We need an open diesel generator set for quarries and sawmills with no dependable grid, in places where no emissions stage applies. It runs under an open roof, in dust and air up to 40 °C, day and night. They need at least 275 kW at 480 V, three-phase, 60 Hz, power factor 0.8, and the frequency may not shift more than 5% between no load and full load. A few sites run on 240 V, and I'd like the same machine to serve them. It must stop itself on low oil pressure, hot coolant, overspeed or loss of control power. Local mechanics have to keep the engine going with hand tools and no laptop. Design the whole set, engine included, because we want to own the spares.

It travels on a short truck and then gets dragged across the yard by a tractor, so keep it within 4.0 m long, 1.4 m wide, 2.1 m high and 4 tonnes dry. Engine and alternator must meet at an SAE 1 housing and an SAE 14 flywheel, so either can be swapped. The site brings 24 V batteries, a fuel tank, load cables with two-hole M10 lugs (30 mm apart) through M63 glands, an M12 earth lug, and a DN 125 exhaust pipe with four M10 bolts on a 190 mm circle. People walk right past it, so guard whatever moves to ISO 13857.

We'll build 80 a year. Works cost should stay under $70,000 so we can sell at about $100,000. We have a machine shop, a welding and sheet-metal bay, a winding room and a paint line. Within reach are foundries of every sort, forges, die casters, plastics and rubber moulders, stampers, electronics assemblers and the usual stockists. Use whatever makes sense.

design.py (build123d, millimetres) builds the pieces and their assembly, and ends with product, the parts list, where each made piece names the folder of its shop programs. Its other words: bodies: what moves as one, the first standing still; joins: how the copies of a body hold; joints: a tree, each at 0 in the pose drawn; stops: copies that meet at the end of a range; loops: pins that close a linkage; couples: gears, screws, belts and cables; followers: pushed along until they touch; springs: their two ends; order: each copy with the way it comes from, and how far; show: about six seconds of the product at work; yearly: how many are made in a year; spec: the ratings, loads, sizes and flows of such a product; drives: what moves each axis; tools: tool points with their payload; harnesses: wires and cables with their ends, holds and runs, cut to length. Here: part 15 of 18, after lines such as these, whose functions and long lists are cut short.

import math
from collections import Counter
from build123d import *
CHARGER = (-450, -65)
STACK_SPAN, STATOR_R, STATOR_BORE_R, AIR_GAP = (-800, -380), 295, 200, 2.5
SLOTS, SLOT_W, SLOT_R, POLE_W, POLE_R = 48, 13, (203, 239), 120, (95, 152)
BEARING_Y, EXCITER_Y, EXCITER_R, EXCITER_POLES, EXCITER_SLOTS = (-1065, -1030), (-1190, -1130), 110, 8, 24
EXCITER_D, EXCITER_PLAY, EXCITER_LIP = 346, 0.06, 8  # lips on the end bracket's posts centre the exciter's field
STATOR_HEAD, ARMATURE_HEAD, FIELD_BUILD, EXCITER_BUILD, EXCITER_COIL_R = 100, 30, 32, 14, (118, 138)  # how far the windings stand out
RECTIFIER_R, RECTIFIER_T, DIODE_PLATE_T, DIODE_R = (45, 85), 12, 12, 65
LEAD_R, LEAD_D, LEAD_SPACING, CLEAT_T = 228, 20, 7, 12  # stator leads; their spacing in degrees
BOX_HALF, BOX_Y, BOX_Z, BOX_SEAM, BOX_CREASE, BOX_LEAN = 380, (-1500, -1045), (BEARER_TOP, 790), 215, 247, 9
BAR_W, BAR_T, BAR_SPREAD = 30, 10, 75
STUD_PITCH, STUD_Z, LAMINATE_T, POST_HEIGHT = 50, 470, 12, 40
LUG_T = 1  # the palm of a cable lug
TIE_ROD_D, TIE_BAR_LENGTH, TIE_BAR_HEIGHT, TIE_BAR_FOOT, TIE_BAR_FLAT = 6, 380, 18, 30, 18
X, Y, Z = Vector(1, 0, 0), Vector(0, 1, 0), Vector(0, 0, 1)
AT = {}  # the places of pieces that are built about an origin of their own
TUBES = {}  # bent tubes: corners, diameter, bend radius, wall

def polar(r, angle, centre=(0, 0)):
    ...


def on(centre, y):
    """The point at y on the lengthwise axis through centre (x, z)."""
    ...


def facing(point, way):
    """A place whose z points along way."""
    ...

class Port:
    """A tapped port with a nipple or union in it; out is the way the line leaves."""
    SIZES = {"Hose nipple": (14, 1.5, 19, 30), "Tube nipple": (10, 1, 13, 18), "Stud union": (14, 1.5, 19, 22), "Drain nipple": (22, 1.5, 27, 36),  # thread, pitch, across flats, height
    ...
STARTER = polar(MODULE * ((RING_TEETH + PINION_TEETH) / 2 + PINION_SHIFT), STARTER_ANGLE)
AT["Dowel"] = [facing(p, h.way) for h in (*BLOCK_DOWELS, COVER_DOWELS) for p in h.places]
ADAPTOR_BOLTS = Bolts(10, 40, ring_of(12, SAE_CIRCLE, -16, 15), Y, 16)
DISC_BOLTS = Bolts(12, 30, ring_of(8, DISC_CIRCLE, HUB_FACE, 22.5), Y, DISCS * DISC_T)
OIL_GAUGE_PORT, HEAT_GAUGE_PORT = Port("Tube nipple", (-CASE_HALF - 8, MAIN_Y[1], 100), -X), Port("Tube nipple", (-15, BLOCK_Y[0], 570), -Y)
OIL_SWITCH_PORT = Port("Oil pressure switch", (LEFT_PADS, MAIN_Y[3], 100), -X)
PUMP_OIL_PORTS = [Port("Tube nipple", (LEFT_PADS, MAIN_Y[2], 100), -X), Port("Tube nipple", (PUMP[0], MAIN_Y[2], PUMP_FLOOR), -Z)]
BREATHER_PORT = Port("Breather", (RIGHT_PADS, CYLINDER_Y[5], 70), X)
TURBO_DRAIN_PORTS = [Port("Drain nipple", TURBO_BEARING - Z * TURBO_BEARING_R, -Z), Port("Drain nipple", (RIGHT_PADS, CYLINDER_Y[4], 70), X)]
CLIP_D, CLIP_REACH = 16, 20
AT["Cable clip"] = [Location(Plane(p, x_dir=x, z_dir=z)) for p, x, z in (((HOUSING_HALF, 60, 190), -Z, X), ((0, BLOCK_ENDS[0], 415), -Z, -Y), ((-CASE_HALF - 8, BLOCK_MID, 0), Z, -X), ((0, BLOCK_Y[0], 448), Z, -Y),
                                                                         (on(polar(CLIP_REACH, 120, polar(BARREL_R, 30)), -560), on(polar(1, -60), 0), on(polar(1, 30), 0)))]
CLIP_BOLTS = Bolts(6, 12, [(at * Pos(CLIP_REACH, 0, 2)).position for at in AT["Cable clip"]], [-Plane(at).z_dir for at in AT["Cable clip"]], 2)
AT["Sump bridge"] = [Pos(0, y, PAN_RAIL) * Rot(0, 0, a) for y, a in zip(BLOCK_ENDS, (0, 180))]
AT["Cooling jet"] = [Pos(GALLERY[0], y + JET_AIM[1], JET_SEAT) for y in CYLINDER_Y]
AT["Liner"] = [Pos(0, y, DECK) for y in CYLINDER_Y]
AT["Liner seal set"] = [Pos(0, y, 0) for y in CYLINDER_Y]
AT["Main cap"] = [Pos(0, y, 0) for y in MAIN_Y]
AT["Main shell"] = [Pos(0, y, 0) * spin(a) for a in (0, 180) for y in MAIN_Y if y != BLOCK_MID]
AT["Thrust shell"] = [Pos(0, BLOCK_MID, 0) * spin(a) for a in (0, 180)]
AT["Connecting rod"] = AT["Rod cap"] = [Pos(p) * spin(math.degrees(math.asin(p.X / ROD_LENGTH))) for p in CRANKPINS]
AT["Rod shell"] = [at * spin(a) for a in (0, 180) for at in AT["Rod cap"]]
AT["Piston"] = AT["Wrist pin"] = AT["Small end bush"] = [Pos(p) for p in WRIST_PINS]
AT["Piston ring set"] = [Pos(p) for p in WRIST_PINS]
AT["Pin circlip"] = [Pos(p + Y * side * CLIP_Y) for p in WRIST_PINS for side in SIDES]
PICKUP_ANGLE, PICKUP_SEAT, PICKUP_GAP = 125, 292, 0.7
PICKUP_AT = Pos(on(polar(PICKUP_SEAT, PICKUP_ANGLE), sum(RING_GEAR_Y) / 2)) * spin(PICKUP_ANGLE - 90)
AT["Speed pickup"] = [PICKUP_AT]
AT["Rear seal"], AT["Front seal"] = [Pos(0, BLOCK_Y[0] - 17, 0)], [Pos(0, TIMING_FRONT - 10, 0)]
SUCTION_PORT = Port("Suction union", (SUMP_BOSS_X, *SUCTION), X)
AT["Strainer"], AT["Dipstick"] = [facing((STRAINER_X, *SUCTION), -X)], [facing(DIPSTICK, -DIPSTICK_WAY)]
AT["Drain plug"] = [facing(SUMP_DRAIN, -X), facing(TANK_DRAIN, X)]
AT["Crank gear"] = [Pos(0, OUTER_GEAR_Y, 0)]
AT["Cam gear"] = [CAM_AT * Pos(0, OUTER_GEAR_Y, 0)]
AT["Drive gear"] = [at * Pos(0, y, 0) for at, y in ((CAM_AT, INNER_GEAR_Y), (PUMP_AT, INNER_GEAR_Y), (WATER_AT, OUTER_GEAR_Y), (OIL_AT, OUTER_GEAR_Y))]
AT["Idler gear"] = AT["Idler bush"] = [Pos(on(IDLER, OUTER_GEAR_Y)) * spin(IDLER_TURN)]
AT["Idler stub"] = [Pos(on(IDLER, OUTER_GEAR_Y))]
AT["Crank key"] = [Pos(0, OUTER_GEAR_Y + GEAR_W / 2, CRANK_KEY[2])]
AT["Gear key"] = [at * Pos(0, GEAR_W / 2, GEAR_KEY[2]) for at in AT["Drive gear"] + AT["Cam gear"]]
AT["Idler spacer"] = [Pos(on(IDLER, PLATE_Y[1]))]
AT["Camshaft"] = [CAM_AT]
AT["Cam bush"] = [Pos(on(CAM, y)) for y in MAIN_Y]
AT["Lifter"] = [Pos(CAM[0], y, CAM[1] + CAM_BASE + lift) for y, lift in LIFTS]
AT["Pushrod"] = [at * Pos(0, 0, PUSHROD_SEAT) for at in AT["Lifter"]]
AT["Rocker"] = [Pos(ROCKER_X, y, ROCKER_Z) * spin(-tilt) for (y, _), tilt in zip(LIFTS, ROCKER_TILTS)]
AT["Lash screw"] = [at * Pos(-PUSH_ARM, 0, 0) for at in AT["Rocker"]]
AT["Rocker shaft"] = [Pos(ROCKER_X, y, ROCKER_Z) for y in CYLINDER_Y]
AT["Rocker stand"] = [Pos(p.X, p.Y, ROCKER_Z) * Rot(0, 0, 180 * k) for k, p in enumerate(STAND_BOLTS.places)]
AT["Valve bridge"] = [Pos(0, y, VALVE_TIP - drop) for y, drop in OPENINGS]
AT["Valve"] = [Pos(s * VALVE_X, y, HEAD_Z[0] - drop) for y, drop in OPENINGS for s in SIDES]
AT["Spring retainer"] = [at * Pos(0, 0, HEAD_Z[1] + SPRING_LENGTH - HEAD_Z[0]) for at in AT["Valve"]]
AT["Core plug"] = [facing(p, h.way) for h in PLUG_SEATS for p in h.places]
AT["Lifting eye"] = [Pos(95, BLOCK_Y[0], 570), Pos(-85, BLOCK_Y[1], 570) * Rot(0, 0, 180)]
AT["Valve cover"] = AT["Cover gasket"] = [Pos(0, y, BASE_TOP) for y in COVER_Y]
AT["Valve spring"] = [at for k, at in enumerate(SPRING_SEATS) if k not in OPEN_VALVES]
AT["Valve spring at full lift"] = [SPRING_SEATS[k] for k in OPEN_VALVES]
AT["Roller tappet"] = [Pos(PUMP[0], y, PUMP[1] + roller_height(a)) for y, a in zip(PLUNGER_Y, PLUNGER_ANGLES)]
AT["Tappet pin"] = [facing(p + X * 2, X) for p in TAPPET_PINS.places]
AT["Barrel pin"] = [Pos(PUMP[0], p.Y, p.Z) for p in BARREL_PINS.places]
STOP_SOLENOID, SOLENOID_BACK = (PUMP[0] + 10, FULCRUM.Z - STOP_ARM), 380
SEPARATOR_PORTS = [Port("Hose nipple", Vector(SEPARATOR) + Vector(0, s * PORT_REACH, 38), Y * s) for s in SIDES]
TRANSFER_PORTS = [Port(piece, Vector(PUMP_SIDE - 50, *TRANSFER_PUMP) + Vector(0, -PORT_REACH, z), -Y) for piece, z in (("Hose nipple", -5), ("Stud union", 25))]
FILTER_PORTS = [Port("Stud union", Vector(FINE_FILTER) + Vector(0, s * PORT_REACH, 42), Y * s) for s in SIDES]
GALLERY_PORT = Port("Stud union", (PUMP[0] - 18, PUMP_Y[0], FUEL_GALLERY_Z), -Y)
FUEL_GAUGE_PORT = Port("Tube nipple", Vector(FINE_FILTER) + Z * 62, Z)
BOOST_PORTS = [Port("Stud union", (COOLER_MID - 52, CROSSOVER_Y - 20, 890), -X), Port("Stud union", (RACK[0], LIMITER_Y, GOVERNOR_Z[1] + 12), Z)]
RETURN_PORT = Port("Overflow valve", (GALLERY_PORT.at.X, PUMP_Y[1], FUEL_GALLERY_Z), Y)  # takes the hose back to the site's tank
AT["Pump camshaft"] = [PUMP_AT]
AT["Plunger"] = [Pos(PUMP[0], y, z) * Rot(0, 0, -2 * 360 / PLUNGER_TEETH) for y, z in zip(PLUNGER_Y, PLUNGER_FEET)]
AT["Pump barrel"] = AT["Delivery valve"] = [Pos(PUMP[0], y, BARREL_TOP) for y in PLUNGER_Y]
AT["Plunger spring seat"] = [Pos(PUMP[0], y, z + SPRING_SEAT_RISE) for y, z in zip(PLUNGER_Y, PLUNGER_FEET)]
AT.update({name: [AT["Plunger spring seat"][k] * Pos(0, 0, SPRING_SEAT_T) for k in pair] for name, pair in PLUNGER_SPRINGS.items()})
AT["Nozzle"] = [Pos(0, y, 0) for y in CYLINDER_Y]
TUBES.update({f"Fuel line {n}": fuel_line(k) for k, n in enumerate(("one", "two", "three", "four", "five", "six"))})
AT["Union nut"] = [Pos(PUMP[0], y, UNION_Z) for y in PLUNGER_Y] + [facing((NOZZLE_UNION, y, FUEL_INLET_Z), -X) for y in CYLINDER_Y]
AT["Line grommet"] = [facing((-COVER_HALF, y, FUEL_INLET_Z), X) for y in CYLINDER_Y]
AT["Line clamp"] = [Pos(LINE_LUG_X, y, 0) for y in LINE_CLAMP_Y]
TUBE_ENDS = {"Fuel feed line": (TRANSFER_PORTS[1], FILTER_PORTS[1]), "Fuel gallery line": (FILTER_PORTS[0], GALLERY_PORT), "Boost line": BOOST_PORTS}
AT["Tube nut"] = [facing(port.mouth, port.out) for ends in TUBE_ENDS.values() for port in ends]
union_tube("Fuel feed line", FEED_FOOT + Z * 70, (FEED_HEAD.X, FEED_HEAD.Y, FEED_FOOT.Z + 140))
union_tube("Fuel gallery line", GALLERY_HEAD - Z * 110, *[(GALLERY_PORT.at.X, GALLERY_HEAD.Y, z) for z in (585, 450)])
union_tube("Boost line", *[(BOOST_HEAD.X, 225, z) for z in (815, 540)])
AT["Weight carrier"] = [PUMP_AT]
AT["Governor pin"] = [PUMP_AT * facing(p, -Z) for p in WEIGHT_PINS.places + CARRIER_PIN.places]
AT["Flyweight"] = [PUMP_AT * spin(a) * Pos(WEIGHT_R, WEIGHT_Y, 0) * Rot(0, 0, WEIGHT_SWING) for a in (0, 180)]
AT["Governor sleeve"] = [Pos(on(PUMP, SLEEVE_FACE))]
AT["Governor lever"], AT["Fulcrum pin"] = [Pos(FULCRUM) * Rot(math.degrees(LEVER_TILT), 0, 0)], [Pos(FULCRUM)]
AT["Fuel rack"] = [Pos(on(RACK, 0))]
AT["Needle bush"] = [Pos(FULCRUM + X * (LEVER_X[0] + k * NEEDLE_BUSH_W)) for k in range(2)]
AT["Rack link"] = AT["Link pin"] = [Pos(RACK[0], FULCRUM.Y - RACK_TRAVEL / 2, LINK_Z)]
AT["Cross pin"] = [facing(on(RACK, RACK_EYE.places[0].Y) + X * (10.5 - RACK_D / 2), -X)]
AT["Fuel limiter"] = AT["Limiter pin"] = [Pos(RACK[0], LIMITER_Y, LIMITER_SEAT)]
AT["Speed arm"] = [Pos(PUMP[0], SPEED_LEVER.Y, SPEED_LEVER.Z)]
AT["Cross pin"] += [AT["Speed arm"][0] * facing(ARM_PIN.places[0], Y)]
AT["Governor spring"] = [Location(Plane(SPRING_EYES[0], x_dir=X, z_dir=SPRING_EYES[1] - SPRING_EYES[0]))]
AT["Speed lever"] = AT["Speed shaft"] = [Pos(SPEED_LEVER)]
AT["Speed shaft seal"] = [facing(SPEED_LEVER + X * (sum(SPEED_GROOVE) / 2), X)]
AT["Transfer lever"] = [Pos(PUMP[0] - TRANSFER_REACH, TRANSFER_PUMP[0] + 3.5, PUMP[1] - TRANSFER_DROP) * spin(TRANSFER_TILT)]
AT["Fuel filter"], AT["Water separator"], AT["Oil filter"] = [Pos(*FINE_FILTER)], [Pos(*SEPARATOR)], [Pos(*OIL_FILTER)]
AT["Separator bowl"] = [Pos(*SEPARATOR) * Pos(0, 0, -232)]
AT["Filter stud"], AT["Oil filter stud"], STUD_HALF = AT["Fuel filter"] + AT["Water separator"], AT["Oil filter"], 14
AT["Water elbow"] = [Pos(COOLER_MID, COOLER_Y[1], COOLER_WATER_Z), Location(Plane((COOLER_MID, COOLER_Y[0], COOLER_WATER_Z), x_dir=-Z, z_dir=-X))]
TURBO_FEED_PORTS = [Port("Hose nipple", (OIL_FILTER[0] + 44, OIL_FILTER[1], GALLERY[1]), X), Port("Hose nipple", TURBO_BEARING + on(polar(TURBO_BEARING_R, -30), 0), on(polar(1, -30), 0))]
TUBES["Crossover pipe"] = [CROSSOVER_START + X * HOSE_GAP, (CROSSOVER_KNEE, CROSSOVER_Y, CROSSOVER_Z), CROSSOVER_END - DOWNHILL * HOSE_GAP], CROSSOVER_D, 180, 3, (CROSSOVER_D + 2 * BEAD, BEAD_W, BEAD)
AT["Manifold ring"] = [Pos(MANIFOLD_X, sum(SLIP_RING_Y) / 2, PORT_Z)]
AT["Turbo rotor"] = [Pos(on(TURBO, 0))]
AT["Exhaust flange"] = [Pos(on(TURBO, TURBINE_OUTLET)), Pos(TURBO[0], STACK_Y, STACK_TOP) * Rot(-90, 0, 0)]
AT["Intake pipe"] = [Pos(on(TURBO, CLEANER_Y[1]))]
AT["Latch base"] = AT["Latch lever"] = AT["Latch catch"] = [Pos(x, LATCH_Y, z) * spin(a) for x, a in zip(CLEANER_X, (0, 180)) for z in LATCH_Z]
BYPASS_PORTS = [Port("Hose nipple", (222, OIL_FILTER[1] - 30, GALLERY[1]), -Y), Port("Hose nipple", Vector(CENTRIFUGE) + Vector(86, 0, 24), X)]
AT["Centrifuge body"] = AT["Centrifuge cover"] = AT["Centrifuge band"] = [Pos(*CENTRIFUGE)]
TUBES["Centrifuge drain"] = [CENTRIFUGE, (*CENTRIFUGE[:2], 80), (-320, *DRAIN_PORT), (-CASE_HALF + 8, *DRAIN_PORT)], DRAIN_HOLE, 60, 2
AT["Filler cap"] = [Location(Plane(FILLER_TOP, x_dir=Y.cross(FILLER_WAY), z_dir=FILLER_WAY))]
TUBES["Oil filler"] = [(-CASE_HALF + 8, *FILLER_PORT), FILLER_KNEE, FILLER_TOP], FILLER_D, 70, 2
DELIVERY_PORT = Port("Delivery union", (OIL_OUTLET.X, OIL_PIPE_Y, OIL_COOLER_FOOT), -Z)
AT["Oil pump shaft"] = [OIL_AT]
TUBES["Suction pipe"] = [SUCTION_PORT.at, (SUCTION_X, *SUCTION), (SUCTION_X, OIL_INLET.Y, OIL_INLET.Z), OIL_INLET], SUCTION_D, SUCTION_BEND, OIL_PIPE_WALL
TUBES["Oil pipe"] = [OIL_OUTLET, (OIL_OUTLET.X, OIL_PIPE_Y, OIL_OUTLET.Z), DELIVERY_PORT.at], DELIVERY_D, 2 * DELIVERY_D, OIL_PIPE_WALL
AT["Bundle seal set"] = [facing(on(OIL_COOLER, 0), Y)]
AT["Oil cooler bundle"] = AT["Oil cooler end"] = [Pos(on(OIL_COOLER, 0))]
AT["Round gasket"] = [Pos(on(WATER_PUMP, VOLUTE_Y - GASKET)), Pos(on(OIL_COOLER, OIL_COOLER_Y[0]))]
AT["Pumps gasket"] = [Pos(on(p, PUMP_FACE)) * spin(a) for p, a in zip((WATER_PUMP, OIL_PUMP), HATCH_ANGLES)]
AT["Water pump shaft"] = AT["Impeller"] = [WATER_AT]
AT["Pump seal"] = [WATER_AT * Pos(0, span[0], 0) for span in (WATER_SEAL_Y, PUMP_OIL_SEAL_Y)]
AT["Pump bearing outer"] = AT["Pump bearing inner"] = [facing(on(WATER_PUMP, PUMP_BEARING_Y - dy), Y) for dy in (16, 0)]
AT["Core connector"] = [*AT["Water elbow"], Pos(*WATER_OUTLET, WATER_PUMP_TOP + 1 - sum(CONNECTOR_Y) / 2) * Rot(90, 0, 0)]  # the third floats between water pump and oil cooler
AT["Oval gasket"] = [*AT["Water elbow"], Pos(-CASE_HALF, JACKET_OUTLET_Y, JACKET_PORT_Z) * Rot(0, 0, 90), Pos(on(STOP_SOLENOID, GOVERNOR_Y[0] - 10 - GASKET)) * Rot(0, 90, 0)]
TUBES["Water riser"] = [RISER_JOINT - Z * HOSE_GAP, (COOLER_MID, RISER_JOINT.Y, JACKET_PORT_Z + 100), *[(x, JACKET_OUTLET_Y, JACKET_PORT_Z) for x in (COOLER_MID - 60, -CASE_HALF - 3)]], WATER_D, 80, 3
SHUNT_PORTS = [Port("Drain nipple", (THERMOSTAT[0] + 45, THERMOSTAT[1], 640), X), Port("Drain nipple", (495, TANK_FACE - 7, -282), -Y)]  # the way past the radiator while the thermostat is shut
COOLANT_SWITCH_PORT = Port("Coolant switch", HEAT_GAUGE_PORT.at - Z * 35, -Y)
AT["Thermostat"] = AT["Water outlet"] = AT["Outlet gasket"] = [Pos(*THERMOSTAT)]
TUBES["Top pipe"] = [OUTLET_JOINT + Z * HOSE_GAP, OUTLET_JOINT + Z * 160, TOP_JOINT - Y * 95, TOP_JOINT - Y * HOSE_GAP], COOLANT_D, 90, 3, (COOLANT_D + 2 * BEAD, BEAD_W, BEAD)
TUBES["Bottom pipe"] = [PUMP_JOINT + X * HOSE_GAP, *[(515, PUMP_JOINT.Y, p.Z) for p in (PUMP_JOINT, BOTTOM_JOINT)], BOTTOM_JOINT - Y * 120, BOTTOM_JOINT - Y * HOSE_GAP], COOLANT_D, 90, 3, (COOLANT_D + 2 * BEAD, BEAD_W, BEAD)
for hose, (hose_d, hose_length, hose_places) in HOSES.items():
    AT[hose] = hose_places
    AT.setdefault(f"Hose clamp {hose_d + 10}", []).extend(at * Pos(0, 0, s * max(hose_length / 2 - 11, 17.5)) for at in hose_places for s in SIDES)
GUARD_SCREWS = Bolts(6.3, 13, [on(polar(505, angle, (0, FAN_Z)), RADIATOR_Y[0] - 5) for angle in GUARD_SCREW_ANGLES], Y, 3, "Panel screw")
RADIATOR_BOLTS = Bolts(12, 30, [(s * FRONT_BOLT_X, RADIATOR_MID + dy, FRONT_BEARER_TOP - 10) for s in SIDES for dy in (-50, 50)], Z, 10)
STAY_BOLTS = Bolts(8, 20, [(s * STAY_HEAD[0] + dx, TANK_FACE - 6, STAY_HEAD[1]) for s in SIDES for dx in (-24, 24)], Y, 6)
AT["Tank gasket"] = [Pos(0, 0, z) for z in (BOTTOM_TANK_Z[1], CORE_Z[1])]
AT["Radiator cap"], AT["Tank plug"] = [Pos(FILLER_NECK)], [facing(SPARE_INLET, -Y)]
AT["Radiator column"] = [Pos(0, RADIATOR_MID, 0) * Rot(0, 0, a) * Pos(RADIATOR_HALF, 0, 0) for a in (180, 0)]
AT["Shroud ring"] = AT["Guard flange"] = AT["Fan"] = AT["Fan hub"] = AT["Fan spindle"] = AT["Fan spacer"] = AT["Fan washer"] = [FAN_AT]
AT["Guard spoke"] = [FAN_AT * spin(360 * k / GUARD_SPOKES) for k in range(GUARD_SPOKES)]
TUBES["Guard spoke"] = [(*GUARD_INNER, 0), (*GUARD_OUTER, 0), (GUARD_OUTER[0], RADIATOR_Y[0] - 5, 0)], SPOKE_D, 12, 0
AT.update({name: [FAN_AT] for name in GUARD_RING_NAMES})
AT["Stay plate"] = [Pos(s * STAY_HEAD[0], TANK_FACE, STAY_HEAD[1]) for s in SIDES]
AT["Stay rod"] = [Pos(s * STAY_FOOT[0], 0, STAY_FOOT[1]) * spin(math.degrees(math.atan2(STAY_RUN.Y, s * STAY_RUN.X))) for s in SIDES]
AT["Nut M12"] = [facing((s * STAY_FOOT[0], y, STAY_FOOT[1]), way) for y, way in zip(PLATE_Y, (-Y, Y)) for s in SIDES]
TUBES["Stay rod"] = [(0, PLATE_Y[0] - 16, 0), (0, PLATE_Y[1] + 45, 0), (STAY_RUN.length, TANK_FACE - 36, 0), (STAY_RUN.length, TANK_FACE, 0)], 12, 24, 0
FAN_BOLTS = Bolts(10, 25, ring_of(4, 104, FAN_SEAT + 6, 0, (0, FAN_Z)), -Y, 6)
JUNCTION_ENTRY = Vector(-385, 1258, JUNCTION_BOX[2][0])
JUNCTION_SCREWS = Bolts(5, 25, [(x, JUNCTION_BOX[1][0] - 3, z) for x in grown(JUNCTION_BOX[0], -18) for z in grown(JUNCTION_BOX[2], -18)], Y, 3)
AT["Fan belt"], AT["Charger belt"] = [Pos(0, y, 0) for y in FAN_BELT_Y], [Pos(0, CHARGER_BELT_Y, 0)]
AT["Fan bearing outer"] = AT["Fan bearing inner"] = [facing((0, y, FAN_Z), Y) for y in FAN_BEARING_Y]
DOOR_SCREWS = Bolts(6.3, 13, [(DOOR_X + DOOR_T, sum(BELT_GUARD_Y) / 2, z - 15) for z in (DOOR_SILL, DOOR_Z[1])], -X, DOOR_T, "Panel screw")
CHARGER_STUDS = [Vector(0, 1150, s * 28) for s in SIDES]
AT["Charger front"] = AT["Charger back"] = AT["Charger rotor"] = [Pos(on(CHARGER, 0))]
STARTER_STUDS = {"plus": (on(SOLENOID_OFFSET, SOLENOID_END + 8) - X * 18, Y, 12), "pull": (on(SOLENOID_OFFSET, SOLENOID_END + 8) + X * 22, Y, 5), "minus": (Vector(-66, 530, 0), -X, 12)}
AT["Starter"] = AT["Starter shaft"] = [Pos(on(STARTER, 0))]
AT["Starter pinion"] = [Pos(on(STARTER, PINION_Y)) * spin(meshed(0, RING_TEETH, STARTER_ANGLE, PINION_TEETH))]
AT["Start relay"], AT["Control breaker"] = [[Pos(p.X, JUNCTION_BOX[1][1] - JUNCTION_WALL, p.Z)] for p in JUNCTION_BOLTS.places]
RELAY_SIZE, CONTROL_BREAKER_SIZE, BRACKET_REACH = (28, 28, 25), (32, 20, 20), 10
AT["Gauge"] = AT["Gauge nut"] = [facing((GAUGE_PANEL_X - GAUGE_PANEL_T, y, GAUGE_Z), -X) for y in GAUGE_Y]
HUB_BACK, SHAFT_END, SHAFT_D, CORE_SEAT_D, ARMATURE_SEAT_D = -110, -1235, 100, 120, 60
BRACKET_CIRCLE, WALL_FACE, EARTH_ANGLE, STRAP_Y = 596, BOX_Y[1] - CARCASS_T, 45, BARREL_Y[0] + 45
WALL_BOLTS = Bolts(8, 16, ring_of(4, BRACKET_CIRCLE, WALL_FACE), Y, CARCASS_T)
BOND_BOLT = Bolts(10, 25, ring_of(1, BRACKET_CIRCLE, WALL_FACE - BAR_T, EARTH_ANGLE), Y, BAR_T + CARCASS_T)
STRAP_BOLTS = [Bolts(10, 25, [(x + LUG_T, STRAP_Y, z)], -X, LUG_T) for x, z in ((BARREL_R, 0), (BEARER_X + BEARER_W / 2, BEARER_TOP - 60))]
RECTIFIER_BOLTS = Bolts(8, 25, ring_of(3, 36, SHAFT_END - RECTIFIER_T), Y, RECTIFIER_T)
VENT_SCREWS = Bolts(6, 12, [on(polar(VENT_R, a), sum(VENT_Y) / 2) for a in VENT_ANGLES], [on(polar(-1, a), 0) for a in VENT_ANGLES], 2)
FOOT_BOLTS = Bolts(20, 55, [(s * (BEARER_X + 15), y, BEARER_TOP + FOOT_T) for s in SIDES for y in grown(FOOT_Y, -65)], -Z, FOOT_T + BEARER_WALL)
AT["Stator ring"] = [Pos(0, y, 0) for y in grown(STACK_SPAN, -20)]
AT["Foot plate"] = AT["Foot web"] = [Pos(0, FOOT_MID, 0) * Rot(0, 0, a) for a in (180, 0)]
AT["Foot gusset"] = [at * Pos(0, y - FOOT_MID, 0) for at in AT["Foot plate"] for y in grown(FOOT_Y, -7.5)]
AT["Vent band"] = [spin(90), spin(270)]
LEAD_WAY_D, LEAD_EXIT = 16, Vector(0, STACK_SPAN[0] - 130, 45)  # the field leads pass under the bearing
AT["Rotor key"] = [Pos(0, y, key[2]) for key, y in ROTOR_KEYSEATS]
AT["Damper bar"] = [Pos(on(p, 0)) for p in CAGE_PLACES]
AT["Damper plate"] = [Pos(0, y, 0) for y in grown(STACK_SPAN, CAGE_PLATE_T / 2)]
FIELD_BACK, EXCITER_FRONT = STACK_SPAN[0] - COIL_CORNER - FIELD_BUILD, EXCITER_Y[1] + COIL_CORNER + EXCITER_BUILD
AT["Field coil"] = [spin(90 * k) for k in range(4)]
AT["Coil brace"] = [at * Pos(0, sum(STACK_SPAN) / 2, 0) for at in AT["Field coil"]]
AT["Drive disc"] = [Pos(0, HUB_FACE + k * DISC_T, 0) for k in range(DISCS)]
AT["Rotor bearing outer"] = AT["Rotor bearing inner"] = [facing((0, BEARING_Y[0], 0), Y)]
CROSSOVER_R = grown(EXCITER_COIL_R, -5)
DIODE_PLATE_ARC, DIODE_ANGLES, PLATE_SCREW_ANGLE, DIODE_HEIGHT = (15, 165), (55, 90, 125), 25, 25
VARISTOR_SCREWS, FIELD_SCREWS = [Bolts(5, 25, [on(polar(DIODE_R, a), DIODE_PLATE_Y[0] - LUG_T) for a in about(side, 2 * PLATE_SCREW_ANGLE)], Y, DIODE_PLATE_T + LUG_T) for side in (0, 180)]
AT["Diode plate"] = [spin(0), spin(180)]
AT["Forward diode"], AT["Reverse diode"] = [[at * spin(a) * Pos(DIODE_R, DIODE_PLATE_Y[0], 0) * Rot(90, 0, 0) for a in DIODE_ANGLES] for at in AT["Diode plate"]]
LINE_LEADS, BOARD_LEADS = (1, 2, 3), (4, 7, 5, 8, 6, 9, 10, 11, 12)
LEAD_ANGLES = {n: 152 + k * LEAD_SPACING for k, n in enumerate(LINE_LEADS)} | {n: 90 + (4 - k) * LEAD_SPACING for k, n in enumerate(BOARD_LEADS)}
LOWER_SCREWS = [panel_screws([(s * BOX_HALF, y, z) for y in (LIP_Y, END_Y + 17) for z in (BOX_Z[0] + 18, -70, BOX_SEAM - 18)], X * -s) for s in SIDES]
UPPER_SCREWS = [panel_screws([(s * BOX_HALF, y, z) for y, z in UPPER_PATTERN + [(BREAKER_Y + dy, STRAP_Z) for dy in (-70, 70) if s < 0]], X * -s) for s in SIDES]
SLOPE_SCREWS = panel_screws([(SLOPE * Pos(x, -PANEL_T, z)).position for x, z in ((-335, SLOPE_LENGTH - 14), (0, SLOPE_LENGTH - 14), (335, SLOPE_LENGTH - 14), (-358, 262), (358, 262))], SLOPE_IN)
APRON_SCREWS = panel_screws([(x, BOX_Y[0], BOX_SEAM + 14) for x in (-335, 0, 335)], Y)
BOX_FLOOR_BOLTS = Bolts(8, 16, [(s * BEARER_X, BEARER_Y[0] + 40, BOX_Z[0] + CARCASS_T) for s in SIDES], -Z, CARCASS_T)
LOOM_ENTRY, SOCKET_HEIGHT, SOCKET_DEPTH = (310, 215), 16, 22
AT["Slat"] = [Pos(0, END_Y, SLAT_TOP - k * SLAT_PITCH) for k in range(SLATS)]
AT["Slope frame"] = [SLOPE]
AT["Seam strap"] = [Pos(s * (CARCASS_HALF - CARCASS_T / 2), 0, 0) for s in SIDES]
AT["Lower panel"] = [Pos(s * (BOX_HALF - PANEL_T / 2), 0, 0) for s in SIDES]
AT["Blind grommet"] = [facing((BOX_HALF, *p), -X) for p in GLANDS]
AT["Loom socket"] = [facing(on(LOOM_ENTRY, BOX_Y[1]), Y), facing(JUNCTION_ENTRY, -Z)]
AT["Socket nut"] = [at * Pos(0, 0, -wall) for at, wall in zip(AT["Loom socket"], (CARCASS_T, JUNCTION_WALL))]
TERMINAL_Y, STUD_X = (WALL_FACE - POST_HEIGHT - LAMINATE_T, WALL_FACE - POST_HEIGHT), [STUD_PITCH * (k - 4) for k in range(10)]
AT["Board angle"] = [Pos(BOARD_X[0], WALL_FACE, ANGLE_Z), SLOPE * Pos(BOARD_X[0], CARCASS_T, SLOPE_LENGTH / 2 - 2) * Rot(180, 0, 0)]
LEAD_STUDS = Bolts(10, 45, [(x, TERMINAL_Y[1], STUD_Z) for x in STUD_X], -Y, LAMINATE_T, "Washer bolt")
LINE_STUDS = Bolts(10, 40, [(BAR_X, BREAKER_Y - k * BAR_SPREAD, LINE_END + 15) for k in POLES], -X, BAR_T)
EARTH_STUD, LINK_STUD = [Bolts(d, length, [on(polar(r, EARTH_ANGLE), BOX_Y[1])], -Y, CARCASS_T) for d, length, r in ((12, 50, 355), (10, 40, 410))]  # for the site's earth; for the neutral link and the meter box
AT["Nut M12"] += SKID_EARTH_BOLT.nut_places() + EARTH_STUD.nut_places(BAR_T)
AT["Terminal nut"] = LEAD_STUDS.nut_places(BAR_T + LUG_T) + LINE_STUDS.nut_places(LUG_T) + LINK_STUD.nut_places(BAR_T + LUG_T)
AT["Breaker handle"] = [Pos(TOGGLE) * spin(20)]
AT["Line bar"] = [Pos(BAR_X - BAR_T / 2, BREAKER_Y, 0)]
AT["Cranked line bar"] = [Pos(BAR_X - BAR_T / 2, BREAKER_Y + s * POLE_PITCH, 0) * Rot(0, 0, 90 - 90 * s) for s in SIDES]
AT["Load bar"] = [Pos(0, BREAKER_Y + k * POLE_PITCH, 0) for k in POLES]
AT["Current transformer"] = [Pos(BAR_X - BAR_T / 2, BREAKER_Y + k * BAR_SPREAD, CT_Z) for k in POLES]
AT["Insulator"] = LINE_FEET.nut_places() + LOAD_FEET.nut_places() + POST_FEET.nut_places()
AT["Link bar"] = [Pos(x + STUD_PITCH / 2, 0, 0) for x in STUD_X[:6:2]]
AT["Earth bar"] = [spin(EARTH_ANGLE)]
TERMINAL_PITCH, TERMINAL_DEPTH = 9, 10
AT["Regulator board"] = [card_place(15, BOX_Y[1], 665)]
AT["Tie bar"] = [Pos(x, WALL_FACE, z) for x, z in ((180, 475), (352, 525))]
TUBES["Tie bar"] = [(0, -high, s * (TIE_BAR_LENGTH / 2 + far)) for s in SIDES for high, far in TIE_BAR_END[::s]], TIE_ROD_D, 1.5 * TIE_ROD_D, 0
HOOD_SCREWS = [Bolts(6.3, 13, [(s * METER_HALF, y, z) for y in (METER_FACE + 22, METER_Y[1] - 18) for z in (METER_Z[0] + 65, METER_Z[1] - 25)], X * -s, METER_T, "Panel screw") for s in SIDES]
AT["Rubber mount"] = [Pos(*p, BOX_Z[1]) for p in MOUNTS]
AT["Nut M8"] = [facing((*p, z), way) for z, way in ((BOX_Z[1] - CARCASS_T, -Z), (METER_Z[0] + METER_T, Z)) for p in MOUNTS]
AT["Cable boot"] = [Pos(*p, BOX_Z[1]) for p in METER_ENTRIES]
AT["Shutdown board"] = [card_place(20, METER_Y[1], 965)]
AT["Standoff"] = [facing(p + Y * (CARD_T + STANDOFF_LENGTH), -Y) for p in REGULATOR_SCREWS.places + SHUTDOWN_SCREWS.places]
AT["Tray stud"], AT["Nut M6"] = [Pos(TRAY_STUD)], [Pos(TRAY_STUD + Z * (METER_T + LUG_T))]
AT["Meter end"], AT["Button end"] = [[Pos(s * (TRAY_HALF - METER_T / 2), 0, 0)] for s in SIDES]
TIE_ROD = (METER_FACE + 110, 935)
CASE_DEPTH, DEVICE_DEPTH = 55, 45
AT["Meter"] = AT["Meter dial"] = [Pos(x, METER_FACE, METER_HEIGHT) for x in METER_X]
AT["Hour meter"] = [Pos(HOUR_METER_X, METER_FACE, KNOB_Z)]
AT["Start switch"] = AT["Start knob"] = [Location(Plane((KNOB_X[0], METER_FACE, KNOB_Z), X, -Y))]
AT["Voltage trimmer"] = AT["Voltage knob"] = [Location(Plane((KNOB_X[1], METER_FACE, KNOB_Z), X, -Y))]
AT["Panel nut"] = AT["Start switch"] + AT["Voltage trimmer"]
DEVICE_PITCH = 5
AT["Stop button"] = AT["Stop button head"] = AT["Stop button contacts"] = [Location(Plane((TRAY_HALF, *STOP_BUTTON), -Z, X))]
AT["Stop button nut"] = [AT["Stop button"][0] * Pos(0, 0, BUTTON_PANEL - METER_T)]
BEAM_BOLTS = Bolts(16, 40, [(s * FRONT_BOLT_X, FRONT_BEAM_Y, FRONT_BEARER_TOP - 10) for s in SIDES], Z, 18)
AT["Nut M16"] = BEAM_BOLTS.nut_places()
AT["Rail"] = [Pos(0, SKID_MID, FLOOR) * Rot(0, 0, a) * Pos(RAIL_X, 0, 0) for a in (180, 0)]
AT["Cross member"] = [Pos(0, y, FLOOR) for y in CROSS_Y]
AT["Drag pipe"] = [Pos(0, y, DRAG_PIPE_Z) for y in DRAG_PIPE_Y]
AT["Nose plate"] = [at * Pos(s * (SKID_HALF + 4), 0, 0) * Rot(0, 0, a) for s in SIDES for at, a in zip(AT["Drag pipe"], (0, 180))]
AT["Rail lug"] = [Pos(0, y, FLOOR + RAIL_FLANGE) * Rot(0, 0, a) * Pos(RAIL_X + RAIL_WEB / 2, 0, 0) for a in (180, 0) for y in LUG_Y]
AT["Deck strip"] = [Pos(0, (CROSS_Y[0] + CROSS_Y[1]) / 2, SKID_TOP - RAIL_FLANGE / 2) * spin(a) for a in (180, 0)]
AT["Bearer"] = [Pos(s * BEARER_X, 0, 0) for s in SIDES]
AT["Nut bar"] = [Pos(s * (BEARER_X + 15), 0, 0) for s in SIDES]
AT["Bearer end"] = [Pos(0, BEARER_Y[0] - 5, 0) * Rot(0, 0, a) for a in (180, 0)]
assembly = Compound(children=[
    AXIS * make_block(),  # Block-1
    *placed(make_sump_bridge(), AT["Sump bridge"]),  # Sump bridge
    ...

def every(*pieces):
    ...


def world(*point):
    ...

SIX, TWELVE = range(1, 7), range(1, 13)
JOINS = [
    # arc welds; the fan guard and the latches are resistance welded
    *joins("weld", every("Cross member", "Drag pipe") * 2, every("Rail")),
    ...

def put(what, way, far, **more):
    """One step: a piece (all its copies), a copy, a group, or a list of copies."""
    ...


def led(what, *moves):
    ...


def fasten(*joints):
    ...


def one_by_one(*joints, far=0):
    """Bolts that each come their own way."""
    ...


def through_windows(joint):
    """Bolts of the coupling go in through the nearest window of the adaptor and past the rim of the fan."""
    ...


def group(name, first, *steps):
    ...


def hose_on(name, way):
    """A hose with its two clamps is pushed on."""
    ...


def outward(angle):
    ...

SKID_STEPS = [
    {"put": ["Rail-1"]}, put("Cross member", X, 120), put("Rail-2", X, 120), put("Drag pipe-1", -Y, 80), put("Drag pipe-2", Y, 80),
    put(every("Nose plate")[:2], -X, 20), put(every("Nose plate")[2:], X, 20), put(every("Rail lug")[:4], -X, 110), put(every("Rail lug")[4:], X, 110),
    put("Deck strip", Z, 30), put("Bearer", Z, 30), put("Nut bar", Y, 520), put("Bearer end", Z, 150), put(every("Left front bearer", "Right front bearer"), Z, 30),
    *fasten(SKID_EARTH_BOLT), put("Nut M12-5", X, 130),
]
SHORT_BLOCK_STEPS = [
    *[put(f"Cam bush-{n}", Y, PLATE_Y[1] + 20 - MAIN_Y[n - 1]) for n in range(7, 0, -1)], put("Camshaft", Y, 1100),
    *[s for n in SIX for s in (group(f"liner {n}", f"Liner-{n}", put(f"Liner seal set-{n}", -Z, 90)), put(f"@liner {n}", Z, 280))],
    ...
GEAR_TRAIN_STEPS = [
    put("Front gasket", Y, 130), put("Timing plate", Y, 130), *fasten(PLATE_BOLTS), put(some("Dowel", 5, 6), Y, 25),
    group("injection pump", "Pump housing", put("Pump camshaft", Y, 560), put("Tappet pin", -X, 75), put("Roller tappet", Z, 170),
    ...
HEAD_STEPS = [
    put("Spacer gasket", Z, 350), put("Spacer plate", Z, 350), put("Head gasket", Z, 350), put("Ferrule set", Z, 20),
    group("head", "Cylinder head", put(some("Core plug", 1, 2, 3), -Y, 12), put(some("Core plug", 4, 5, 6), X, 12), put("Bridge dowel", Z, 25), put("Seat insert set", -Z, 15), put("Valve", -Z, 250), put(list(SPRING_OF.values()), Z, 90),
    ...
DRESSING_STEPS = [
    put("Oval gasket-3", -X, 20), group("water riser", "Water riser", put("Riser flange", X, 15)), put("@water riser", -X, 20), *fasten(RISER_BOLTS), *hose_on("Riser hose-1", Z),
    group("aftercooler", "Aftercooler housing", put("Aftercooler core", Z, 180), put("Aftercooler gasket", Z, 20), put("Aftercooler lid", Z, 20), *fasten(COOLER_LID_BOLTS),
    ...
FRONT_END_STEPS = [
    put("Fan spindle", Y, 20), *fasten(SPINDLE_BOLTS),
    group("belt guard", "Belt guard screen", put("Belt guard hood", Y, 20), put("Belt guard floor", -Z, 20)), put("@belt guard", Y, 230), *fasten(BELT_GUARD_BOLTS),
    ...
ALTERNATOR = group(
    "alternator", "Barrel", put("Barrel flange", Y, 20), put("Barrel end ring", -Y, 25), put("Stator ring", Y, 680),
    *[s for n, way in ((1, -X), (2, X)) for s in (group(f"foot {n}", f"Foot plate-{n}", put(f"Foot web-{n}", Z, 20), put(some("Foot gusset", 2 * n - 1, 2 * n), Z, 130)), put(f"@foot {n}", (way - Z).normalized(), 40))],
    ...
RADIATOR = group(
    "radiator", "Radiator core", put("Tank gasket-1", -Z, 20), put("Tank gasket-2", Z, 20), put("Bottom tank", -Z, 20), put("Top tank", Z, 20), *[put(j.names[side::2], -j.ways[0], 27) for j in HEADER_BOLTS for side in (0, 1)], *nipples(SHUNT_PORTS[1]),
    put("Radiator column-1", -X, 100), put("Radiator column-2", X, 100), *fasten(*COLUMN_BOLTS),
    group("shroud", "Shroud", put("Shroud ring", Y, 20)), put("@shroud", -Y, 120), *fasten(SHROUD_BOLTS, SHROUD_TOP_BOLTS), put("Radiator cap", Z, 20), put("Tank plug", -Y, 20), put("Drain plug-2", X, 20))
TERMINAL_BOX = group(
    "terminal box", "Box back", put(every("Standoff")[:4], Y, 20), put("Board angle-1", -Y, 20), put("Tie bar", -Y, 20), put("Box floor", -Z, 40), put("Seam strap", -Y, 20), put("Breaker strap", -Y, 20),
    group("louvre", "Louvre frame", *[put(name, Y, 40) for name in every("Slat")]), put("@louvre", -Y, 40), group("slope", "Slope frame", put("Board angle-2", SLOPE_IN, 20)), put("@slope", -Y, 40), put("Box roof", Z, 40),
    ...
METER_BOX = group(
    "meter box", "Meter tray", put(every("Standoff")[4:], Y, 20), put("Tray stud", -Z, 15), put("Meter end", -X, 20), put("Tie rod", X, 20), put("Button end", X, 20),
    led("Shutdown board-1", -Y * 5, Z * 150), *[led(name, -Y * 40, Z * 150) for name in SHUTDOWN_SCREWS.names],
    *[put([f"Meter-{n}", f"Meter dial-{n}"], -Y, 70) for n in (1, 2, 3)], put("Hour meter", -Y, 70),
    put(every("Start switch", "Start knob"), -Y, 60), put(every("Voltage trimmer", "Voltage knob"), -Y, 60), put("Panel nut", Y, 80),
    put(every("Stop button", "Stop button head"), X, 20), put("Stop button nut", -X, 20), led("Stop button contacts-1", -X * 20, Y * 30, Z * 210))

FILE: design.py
ORDER = [
    *SKID_STEPS,
    group("engine", "Block", *SHORT_BLOCK_STEPS, *GEAR_TRAIN_STEPS, *HEAD_STEPS, *DRESSING_STEPS), put("@engine", Z, 200), *fasten(BEAM_BOLTS), put("Nut M16-1", Z, 25), put("Nut M16-2", Z, 25),
    ALTERNATOR, led("@alternator", -Y * 30, Z * 20), *through_windows(ADAPTOR_BOLTS), *through_windows(DISC_BOLTS), *one_by_one(FOOT_BOLTS),
    put("Vent band-1", -X, 360), put("Vent band-2", X, 360), *fasten(VENT_SCREWS), *[put(name, -way, 10) for name, way in zip(every("Cable clip"), CLIP_BOLTS.ways)], *one_by_one(CLIP_BOLTS),
    *FRONT_END_STEPS, put("@fan guard", Y, 130), put("Fan", Y, 50), *fasten(FAN_BOLTS),
    *hose_on("Coolant hose-1", Z), put("Top pipe", Z, 35), *hose_on("Coolant hose-2", Y), *hose_on("Coolant hose-3", X), put("Bottom pipe", X, 35), *hose_on("Coolant hose-4", Y),
    *[s for n in (1, 2) for s in (group(f"stay {n}", f"Stay rod-{n}", put(f"Stay plate-{n}", Y, 15), put(f"Nut M12-{n + 2}", -Y, 40)), put(f"@stay {n}", Y, 30), put(f"Nut M12-{n}", -Y, 20))],
    RADIATOR, put("@radiator", Y, 300), *fasten(RADIATOR_BOLTS, STAY_BOLTS), *one_by_one(GUARD_SCREWS)[:-1], led(GUARD_SCREWS.names[-1], -Y * 15, -Z * 30, -Y * 25, X * 550),
    led("Belt guard door", X * 42, -Y * 60, Z * 100, X * 250), *fasten(DOOR_SCREWS),
    TERMINAL_BOX, put("@terminal box", -Y, 250), *[led(name, -Y * 60, Z * 50) for name in WALL_BOLTS.names], led(BOND_BOLT.names, -Y * 90, Z * 50), *one_by_one(BOX_FLOOR_BOLTS, far=60),
    put(every("Terminal nut")[:len(STUD_X)], -Y, 30), put(every("Terminal nut")[len(STUD_X):-1], -X, 30), put(every("Terminal nut")[-1], -Y, 35), *fasten(*STRAP_BOLTS),
    put("Cable boot", Z, 10), put("Rubber mount", Z, 20), *[put(name, -Z, 40) for name in every("Nut M8")[:4]], METER_BOX, put("@meter box", Z, 20), led(every("Nut M8")[4:], Z * 15, Y * 32), put("Nut M6", Z, 15),
    put("Junction lid", -Y, 20), *fasten(JUNCTION_SCREWS), put("Meter hood", Z, 240), *fasten(*HOOD_SCREWS),
    put(["Lower panel-1", "Breaker panel-1"], -X, 40), put(["Lower panel-2", "Gland panel-1"], X, 20), put("Blind grommet", X, 10), put("Slope cover", -Y, 20),
    *fasten(*LOWER_SCREWS, *UPPER_SCREWS, SLOPE_SCREWS, APRON_SCREWS),
]


# ---- Engine loom and hoses
# 24 V, from the site's batteries at the starter's studs (900 A cranking), kept up by the charger (45 A, 10 mm2):
#   starter plus -> junction box (15 A breaker, start relay) -> loom socket -> fuse on the shutdown board (2.5 mm2) -> stop button -> start switch (1 mm2);
#   start switch -> start relay (1.5 mm2) -> starter solenoid (10 A, 2.5 mm2); shutdown board -> fuel solenoid, energised to run (1 A, 1.5 mm2), and hour meter;
#   the speed pickup, and the oil pressure and coolant switches, which each close the fault line to 0 V -> shutdown board (1 mm2).
# 480 V 458 A, from the stator (twelve leads, 185 mm2) through line bars, current transformers and breaker to the load bars; the star point is earthed (95 mm2).
# 240 V, from the taps T7 to T9 (2.5 mm2) -> fuses on the regulator -> exciter field (63 V 3 A, 1.5 mm2), voltmeter and frequency meter (1 mm2).
# On the rotor: exciter armature (4 mm2) -> six diodes -> through the shaft to the four poles in series (42 A, 6 mm2).
# Current transformers (3.8 A, 2.5 mm2) -> ammeter and shutdown board.
def end(copy, by, at, out, **more):
    return {"on": copy, "by": by, "at": world(at), "out": list(out), **more}


def clipped(n):
    at = AT["Cable clip"][n - 1] * Pos(0, 0, CLIP_D / 2 + 2.1)
    return {"by": f"Cable clip-{n}", "at": world(at.position), "along": list(Plane(at).y_dir)}


def breakout(at, along):
    return {"at": world(at), "along": list(along)}


def tied(copy, at, along):
    return {"tie": copy, **breakout(at, along)}

def under_pipe(piece, leg, far):
    """The loom is tied under a pipe, so far along one of its legs."""
    corners, d, *_ = TUBES[piece]
    way = (Vector(corners[leg + 1]) - Vector(corners[leg])).normalized()
    return tied(f"{piece}-1", Vector(corners[leg]) + way * far + way.cross(way.cross(Z)).normalized() * (d / 2 + CLIP_D / 2 + 1), way)


def lead(*stations, cover="yellow sleeve"):
    return {"via": [world(s) if isinstance(s, tuple) else s for s in stations], "cover": cover}


def hose(name, kind, d, first, last, *stations, holds=()):
    ends = {key: end(port.name, "fitting", port.mouth, port.out) if isinstance(port, Port) else port for key, port in (("a", first), ("b", last))}
    return {"name": name, "ends": ends, "holds": dict(holds), "runs": [lead("a", *stations, "b")], "cables": [{"kind": kind, "d": d, "from": "a", "to": "b"}]}


def wide_ends(ports):
    return [end(port.name, "fitting", (facing(port.mouth, port.out) * Pos(3, 0, 0)).position, port.out) for port in ports]


def gauge_back(n):
    return end(f"Gauge-{n}", "fitting", (AT["Gauge"][n - 1] * Pos(0, 0, -45)).position, X)


def starter_stud(name, out):
    place, way, d = STARTER_STUDS[name]
    return end("Starter-1", f"ring M{d}", on(STARTER, 0) + place, out, row=list(way))


FUEL_HOSE, OIL_HOSE, GAUGE_TUBE = ("fuel hose", 13), ("oil hose", 14.5), ("PA hose", 5)
TRUNK = "yellow conduit 12"
HARNESSES = [
    hose("Fuel suction hose", *FUEL_HOSE, SEPARATOR_PORTS[0], TRANSFER_PORTS[0], 450, (-372, 745, 0), (-378, 830, 165)),
    hose("Centrifuge hose", *OIL_HOSE, *BYPASS_PORTS, 810, (215, 420, 215), (200, 230, 390), (130, 165, 448), "clip", 375, (-150, 140, 440), (-260, 95, 400), holds={"clip": clipped(4)}),
    hose("Turbo oil feed", *OIL_HOSE, *TURBO_FEED_PORTS, 630, (500, 745, 260), (572, 715, 520)),
    hose("Turbo oil drain", "oil hose", 24, *wide_ends(TURBO_DRAIN_PORTS), 750, (455, 680, 450), (400, 520, 160)),
    hose("Pump oil feed", "oil hose", 8, *PUMP_OIL_PORTS, 115),
    hose("Coolant bypass", "coolant hose", 24, *wide_ends(SHUNT_PORTS), 1200, (350, 1345, 570), (470, 1380, 250), (540, 1430, -130)),
    hose("Fuel gauge line", *GAUGE_TUBE, gauge_back(1), FUEL_GAUGE_PORT, 460, (-210, 1050, 955), (-315, 870, 915)),
    hose("Heat gauge line", *GAUGE_TUBE, gauge_back(2), HEAT_GAUGE_PORT, 1475, (-170, 1200, 930), (-135, 900, 820), (-130, 600, 805), (-140, 230, 815), (-60, 165, 710), (-5, 140, 630)),
    hose("Oil gauge line", *GAUGE_TUBE, gauge_back(3), OIL_GAUGE_PORT, 1300, (-205, 1325, 915), (-292, 1315, 875), (-370, 1290, 790), (-445, 1280, 670), (-462, 1280, 550), (-448, 1278, 400), (-440, 1272, 200), (-350, 1240, 110), (-290, 1120, 100)),
    {"name": "Engine loom",
     "ends": {"box": end("Loom socket-1", "Deutsch 8", on(LOOM_ENTRY, BOX_Y[1] + SOCKET_HEIGHT), Y, row=list(X), mm2=2.5, amps=25),
              "junction": end("Loom socket-2", "Deutsch 8", JUNCTION_ENTRY - Z * SOCKET_HEIGHT, -Z, row=list(X), mm2=2.5, amps=25),
              "pickup": end("Speed pickup-1", "lead", (PICKUP_AT * Pos(0, 0, 24)).position, outward(PICKUP_ANGLE), row=list(Y)),
              "fuel": end("Stop solenoid-1", "lead", on(STOP_SOLENOID, SOLENOID_BACK), -Y, row=list(X)),
              "oil": end(OIL_SWITCH_PORT.name, "lead", OIL_SWITCH_PORT.mouth, -X, row=list(Z)),
              "heat": end(COOLANT_SWITCH_PORT.name, "lead", COOLANT_SWITCH_PORT.mouth, -Y, row=list(X)),
              "plus": starter_stud("plus", Z), "pull": starter_stud("pull", Z), "minus": starter_stud("minus", -Z),
              **{name: end("Charger back-1", "ring M6", on(CHARGER, 0) + stud, X, row=list(-Y)) for name, stud in zip(("return", "charge"), CHARGER_STUDS)}},
     "holds": {"barrel": clipped(5), "housing": clipped(1), "rear": clipped(2), "side": clipped(3), "riser": under_pipe("Water riser", 1, 75),
               "p": breakout((-60, 180, 415), -X), "q": breakout((-190, 135, 380), -X), "s": breakout((-295, 318, 250), -Z), "t": breakout((-260, 650, 60), Y), "u": breakout((-330, 1100, -25), Y)},
     "runs": [lead("box", 460, "barrel", 645, (322, -130, 190), "housing", 505, (290, 150, 310), (130, 160, 400), "rear", 62, "p", 148, "q", 140, "riser", 163, "s", 440, (-300, 420, 110), "t", cover=TRUNK),
              lead("t", 145, "side", 400, (-215, 950, 5), "u"), lead("u", 540, (-400, 1190, 150), "junction"),
              lead("q", 145, "pickup"), lead("p", 150, "heat"), lead("s", 105, "fuel"), lead("t", 135, "oil"), lead("t", 125, "plus"), lead("t", 110, "pull"), lead("t", 595, (-345, 640, -60), (-340, 600, -240), (-335, 565, -285), "minus", cover="sleeve"),
              lead("u", 135, "charge", cover="sleeve"), lead("u", 150, "return", cover="sleeve")],
     "wires": [["B+", "charge.1", "plus.1", "10 mm2 red silicone", 45], ["0V", "return.1", "minus.1", "10 mm2 black silicone", 45],
               ["B+", "plus.1", "junction.1", "2.5 mm2 red", 3], ["0V", "minus.1", "junction.2", "2.5 mm2 black", 3], ["PULL", "junction.3", "pull.1", "2.5 mm2 white", 10],
               ["+24V", "junction.4", "box.1", "2.5 mm2 red", 3], ["0V", "junction.5", "box.2", "2.5 mm2 black", 3], ["CRANK", "box.3", "junction.6", "1.5 mm2 white", 0.5],
               ["RUN", "box.4", "fuel.1", "1.5 mm2 orange", 1], ["0V", "box.5", "fuel.2", "1.5 mm2 black", 1],
               ["FAULT", "heat.1", "box.8", "1 mm2 brown", 0.05], ["FAULT", "oil.1", "heat.1", "1 mm2 brown", 0.05], ["0V", "heat.2", "oil.2", "1 mm2 black", 0.05], ["0V", "oil.2", "minus.1", "1 mm2 black", 0.05],
               ["SPEED+", "pickup.1", "box.6", "1 mm2 blue", 0.01], ["SPEED-", "pickup.2", "box.7", "1 mm2 grey", 0.01]]},
]


# ---- Alternator and control wiring
def run(*stations, **more):
    return {"via": [s if isinstance(s, (str, int)) else world(s) for s in stations], **more}


def taped(copy, at, along):
    return {"by": "tape", "on": copy, **breakout(at, along)}


def lug(joint, k, out, beyond=0):
    """A cable lug on a stud, under its nut."""
    way = joint.ways[k]
    return end(joint.names[k], f"ring M{joint.d}", joint.places[k] + way * (joint.grip + beyond), out, row=list(way))


def screwed_lug(joint, k, out):
    """A cable lug under a screw's head."""
    way = joint.ways[k]
    return end(joint.names[k], f"ring M{joint.d}", joint.places[k] + way * LUG_T, out, row=list(-way))


def socket(board, ref):
    return {"board": f"{board}-1", "ref": ref}


def terminals(piece, n, mouth, out, row, pitch=TERMINAL_PITCH):
    return end(f"{piece}-{n}", "ferrule", (AT[piece][n - 1] * Pos(mouth)).position, out, row=list(row), pitch=pitch)


def instrument(piece, n=1):
    return terminals(piece, n, Y * (CASE_DEPTH + TERMINAL_DEPTH), Y, X)


def panel_device(piece):
    return terminals(piece, 1, -Z * (DEVICE_DEPTH + TERMINAL_DEPTH), Y, X, DEVICE_PITCH)


def socket_leads(n):
    at = AT["Loom socket"][n - 1]
    return end(f"Loom socket-{n}", "lead", (at * Pos(0, 0, -SOCKET_DEPTH)).position, -Plane(at).z_dir, row=list(X))


def unit_leads(piece, size):
    return end(f"{piece}-1", "lead", (AT[piece][0] * Pos(0, 6 - size[1], BRACKET_REACH)).position, -Z, row=list(X))


def single(name, after, net, first, last, wire, amps, *stations, holds=()):
    return {"name": name, "after": after, "ends": {"a": first, "b": last}, "holds": dict(holds), "runs": [run("a", *stations, "b")], "wires": [[net, "a.1", "b.1", wire, amps]]}


def coil_end(n, side):
    return end(f"Field coil-{n}", "weld", (AT["Field coil"][n - 1] * Pos(30 * side, FIELD_BACK, POLE_R[0] + 8)).position, -Y)


def banded(angle, y, along, lift=3):
    """Glass tape holds the rotor's leads down on its shaft."""
    return taped("Rotor shaft-1", on(polar(LEAD_EXIT.Z + lift, angle), y), along)


def diode_lead(piece, n):
    tag = (AT[piece][n - 1] * Pos(1, 0, DIODE_HEIGHT - 4)).position
    way = Vector(tag.X, 0, tag.Z).normalized()
    first = end("Exciter winding-1", "weld", way * (EXCITER_R - 14) + Y * (EXCITER_Y[0] - ARMATURE_HEAD), -Y)
    return single(f"{piece} lead {n}", "@rectifier", f"E{n}", first, end(f"{piece}-{n}", "solder", tag, way), "4 mm2 white silicone", 24, 75)


def stator_lead(n):
    place, line = polar(LEAD_R, LEAD_ANGLES[n]), n in LINE_LEADS
    first = end("Stator winding-1", "weld", on(place, STACK_SPAN[0] - STATOR_HEAD), -Y)
    last = lug(LINE_STUDS, n - 1, -Z) if line else lug(LEAD_STUDS, BOARD_LEADS.index(n), -Z, BAR_T)
    cleat = {"by": "Lead cleat-1", **breakout(on(place, BOX_Y[1] - CLEAT_T / 2), -Y)}
    return single(f"Stator lead T{n}", BOX_MOUNTED, f"T{n}", first, {**last, "fitted_in_place": True, "mm2": 185},  # tubular lug DIN 46235 10-185
                  "185 mm2 black silicone", RATED_AMPS, 155, "cleat", STATOR_LEAD_LENGTHS[n - 1], holds={"cleat": cleat})


RATED_AMPS, FIELD_AMPS, EARTH_WIRE = 458, 42, "95 mm2 green-yellow"
BOX_MOUNTED, METERS_MOUNTED = BOND_BOLT.names[0], every("Nut M8")[-1]
STATOR_LEAD_LENGTHS = (320, 390, 470, 325, 290, 275, 305, 280, 280, 290, 305, 325)
TIE_Y, ROD_Y, ROD_Z = WALL_FACE - TIE_BAR_HEIGHT, *TIE_ROD
FIELD_TIE_X, CONTROL_TIE_X = [at.position.X - off for at, off in zip(AT["Tie bar"], (6, 9))]
HARNESSES += [
    *[diode_lead(piece, n) for piece in ("Forward diode", "Reverse diode") for n in (1, 2, 3)],
    *[single(f"Pole link {n}", "Coil brace-4", f"POLE{n}", coil_end(n, -1), coil_end(n + 1, 1), "6 mm2 white silicone", FIELD_AMPS, 90, "band", 90, holds={"band": banded(45 + 90 * n, FIELD_BACK - 35, outward(135 + 90 * n))}) for n in (1, 2, 3)],
    {"name": "Rotor leads", "after": RECTIFIER_BOLTS.names[-1],
     "ends": {"plus": screwed_lug(FIELD_SCREWS, 0, outward(-PLATE_SCREW_ANGLE)), "minus": screwed_lug(FIELD_SCREWS, 1, outward(PLATE_SCREW_ANGLE)), "first": coil_end(1, 1), "last": coil_end(4, -1)},
     "holds": {"bore": {"by": "glue", "on": "Rectifier hub-1", **breakout((0, SHAFT_END - RECTIFIER_T / 2, 0), Y)}, "band": banded(45, FIELD_BACK - 50, Y, 5)},
     "runs": [run("plus", 67, "bore"), run("minus", 67, "bore"), run("bore", 427, (0, LEAD_EXIT.Y, 0), LEAD_EXIT + Z * 26, on(polar(LEAD_EXIT.Z + 12, 55), LEAD_EXIT.Y + 28), "band", dressed=True), run("band", 95, "first"), run("band", 95, "last")],
     "wires": [["FIELD+", "plus.1", "first.1", "6 mm2 red silicone", FIELD_AMPS], ["FIELD-", "minus.1", "last.1", "6 mm2 black silicone", FIELD_AMPS]]},
    *[stator_lead(n) for n in TWELVE],
    single("Neutral link", BOX_MOUNTED, "N>PE", lug(LEAD_STUDS, -1, -Z, BAR_T), lug(LINK_STUD, 0, Z, BAR_T), EARTH_WIRE, 0, 178),
    single("Skid strap", BOX_MOUNTED, "PE", screwed_lug(STRAP_BOLTS[0], 0, -Z), screwed_lug(STRAP_BOLTS[1], 0, Z), EARTH_WIRE, 0, 410),
    {"name": "Sensing leads", "after": BOX_MOUNTED,
     "ends": {"regulator": socket("Regulator board", "J1"), **{f"t{n}": lug(LEAD_STUDS, BOARD_LEADS.index(n), Z, BAR_T) for n in (7, 8, 9)}},
     "holds": {"fork": taped("Box back-1", (STUD_X[3], WALL_FACE - 6, STUD_Z + 85), Z)},
     "runs": [*[run(f"t{n}", length, "fork") for n, length in ((7, 150), (8, 105), (9, 150))], run("fork", 50, "regulator")],
     "wires": [[f"T{n}", f"t{n}.1", f"regulator.{n - 6}", "2.5 mm2 black silicone 600 V", 1] for n in (7, 8, 9)]},
    {"name": "Exciter field leads", "after": BOX_MOUNTED,
     "ends": {"regulator": socket("Regulator board", "J2"), "field": end("Exciter field winding-1", "lead", on(polar(sum(CROSSOVER_R) / 2, 22.5), EXCITER_FRONT + 6), Y, row=list(outward(112.5)))},
     "holds": {"post": taped("End bracket-1", on(polar(EXCITER_D / 2 + 13, 45), -1080), outward(135)), "wall": taped("Box back-1", (FIELD_TIE_X - 10, WALL_FACE - 5, 235), Z), **{f"t{n}": tied("Tie bar-1", (FIELD_TIE_X, TIE_Y, z), Z) for n, z in enumerate((295, 385, 520, 575))}},
     "runs": [run("field", 105, "post", 130, "wall", 70, "t0", 92, "t1", 137, "t2", 56, "t3", 100, "regulator", cover="twisted")],
     "wires": [["F+", "regulator.3", "field.1", "1.5 mm2 red silicone 600 V", 3], ["F-", "regulator.2", "field.2", "1.5 mm2 blue silicone 600 V", 3]]},
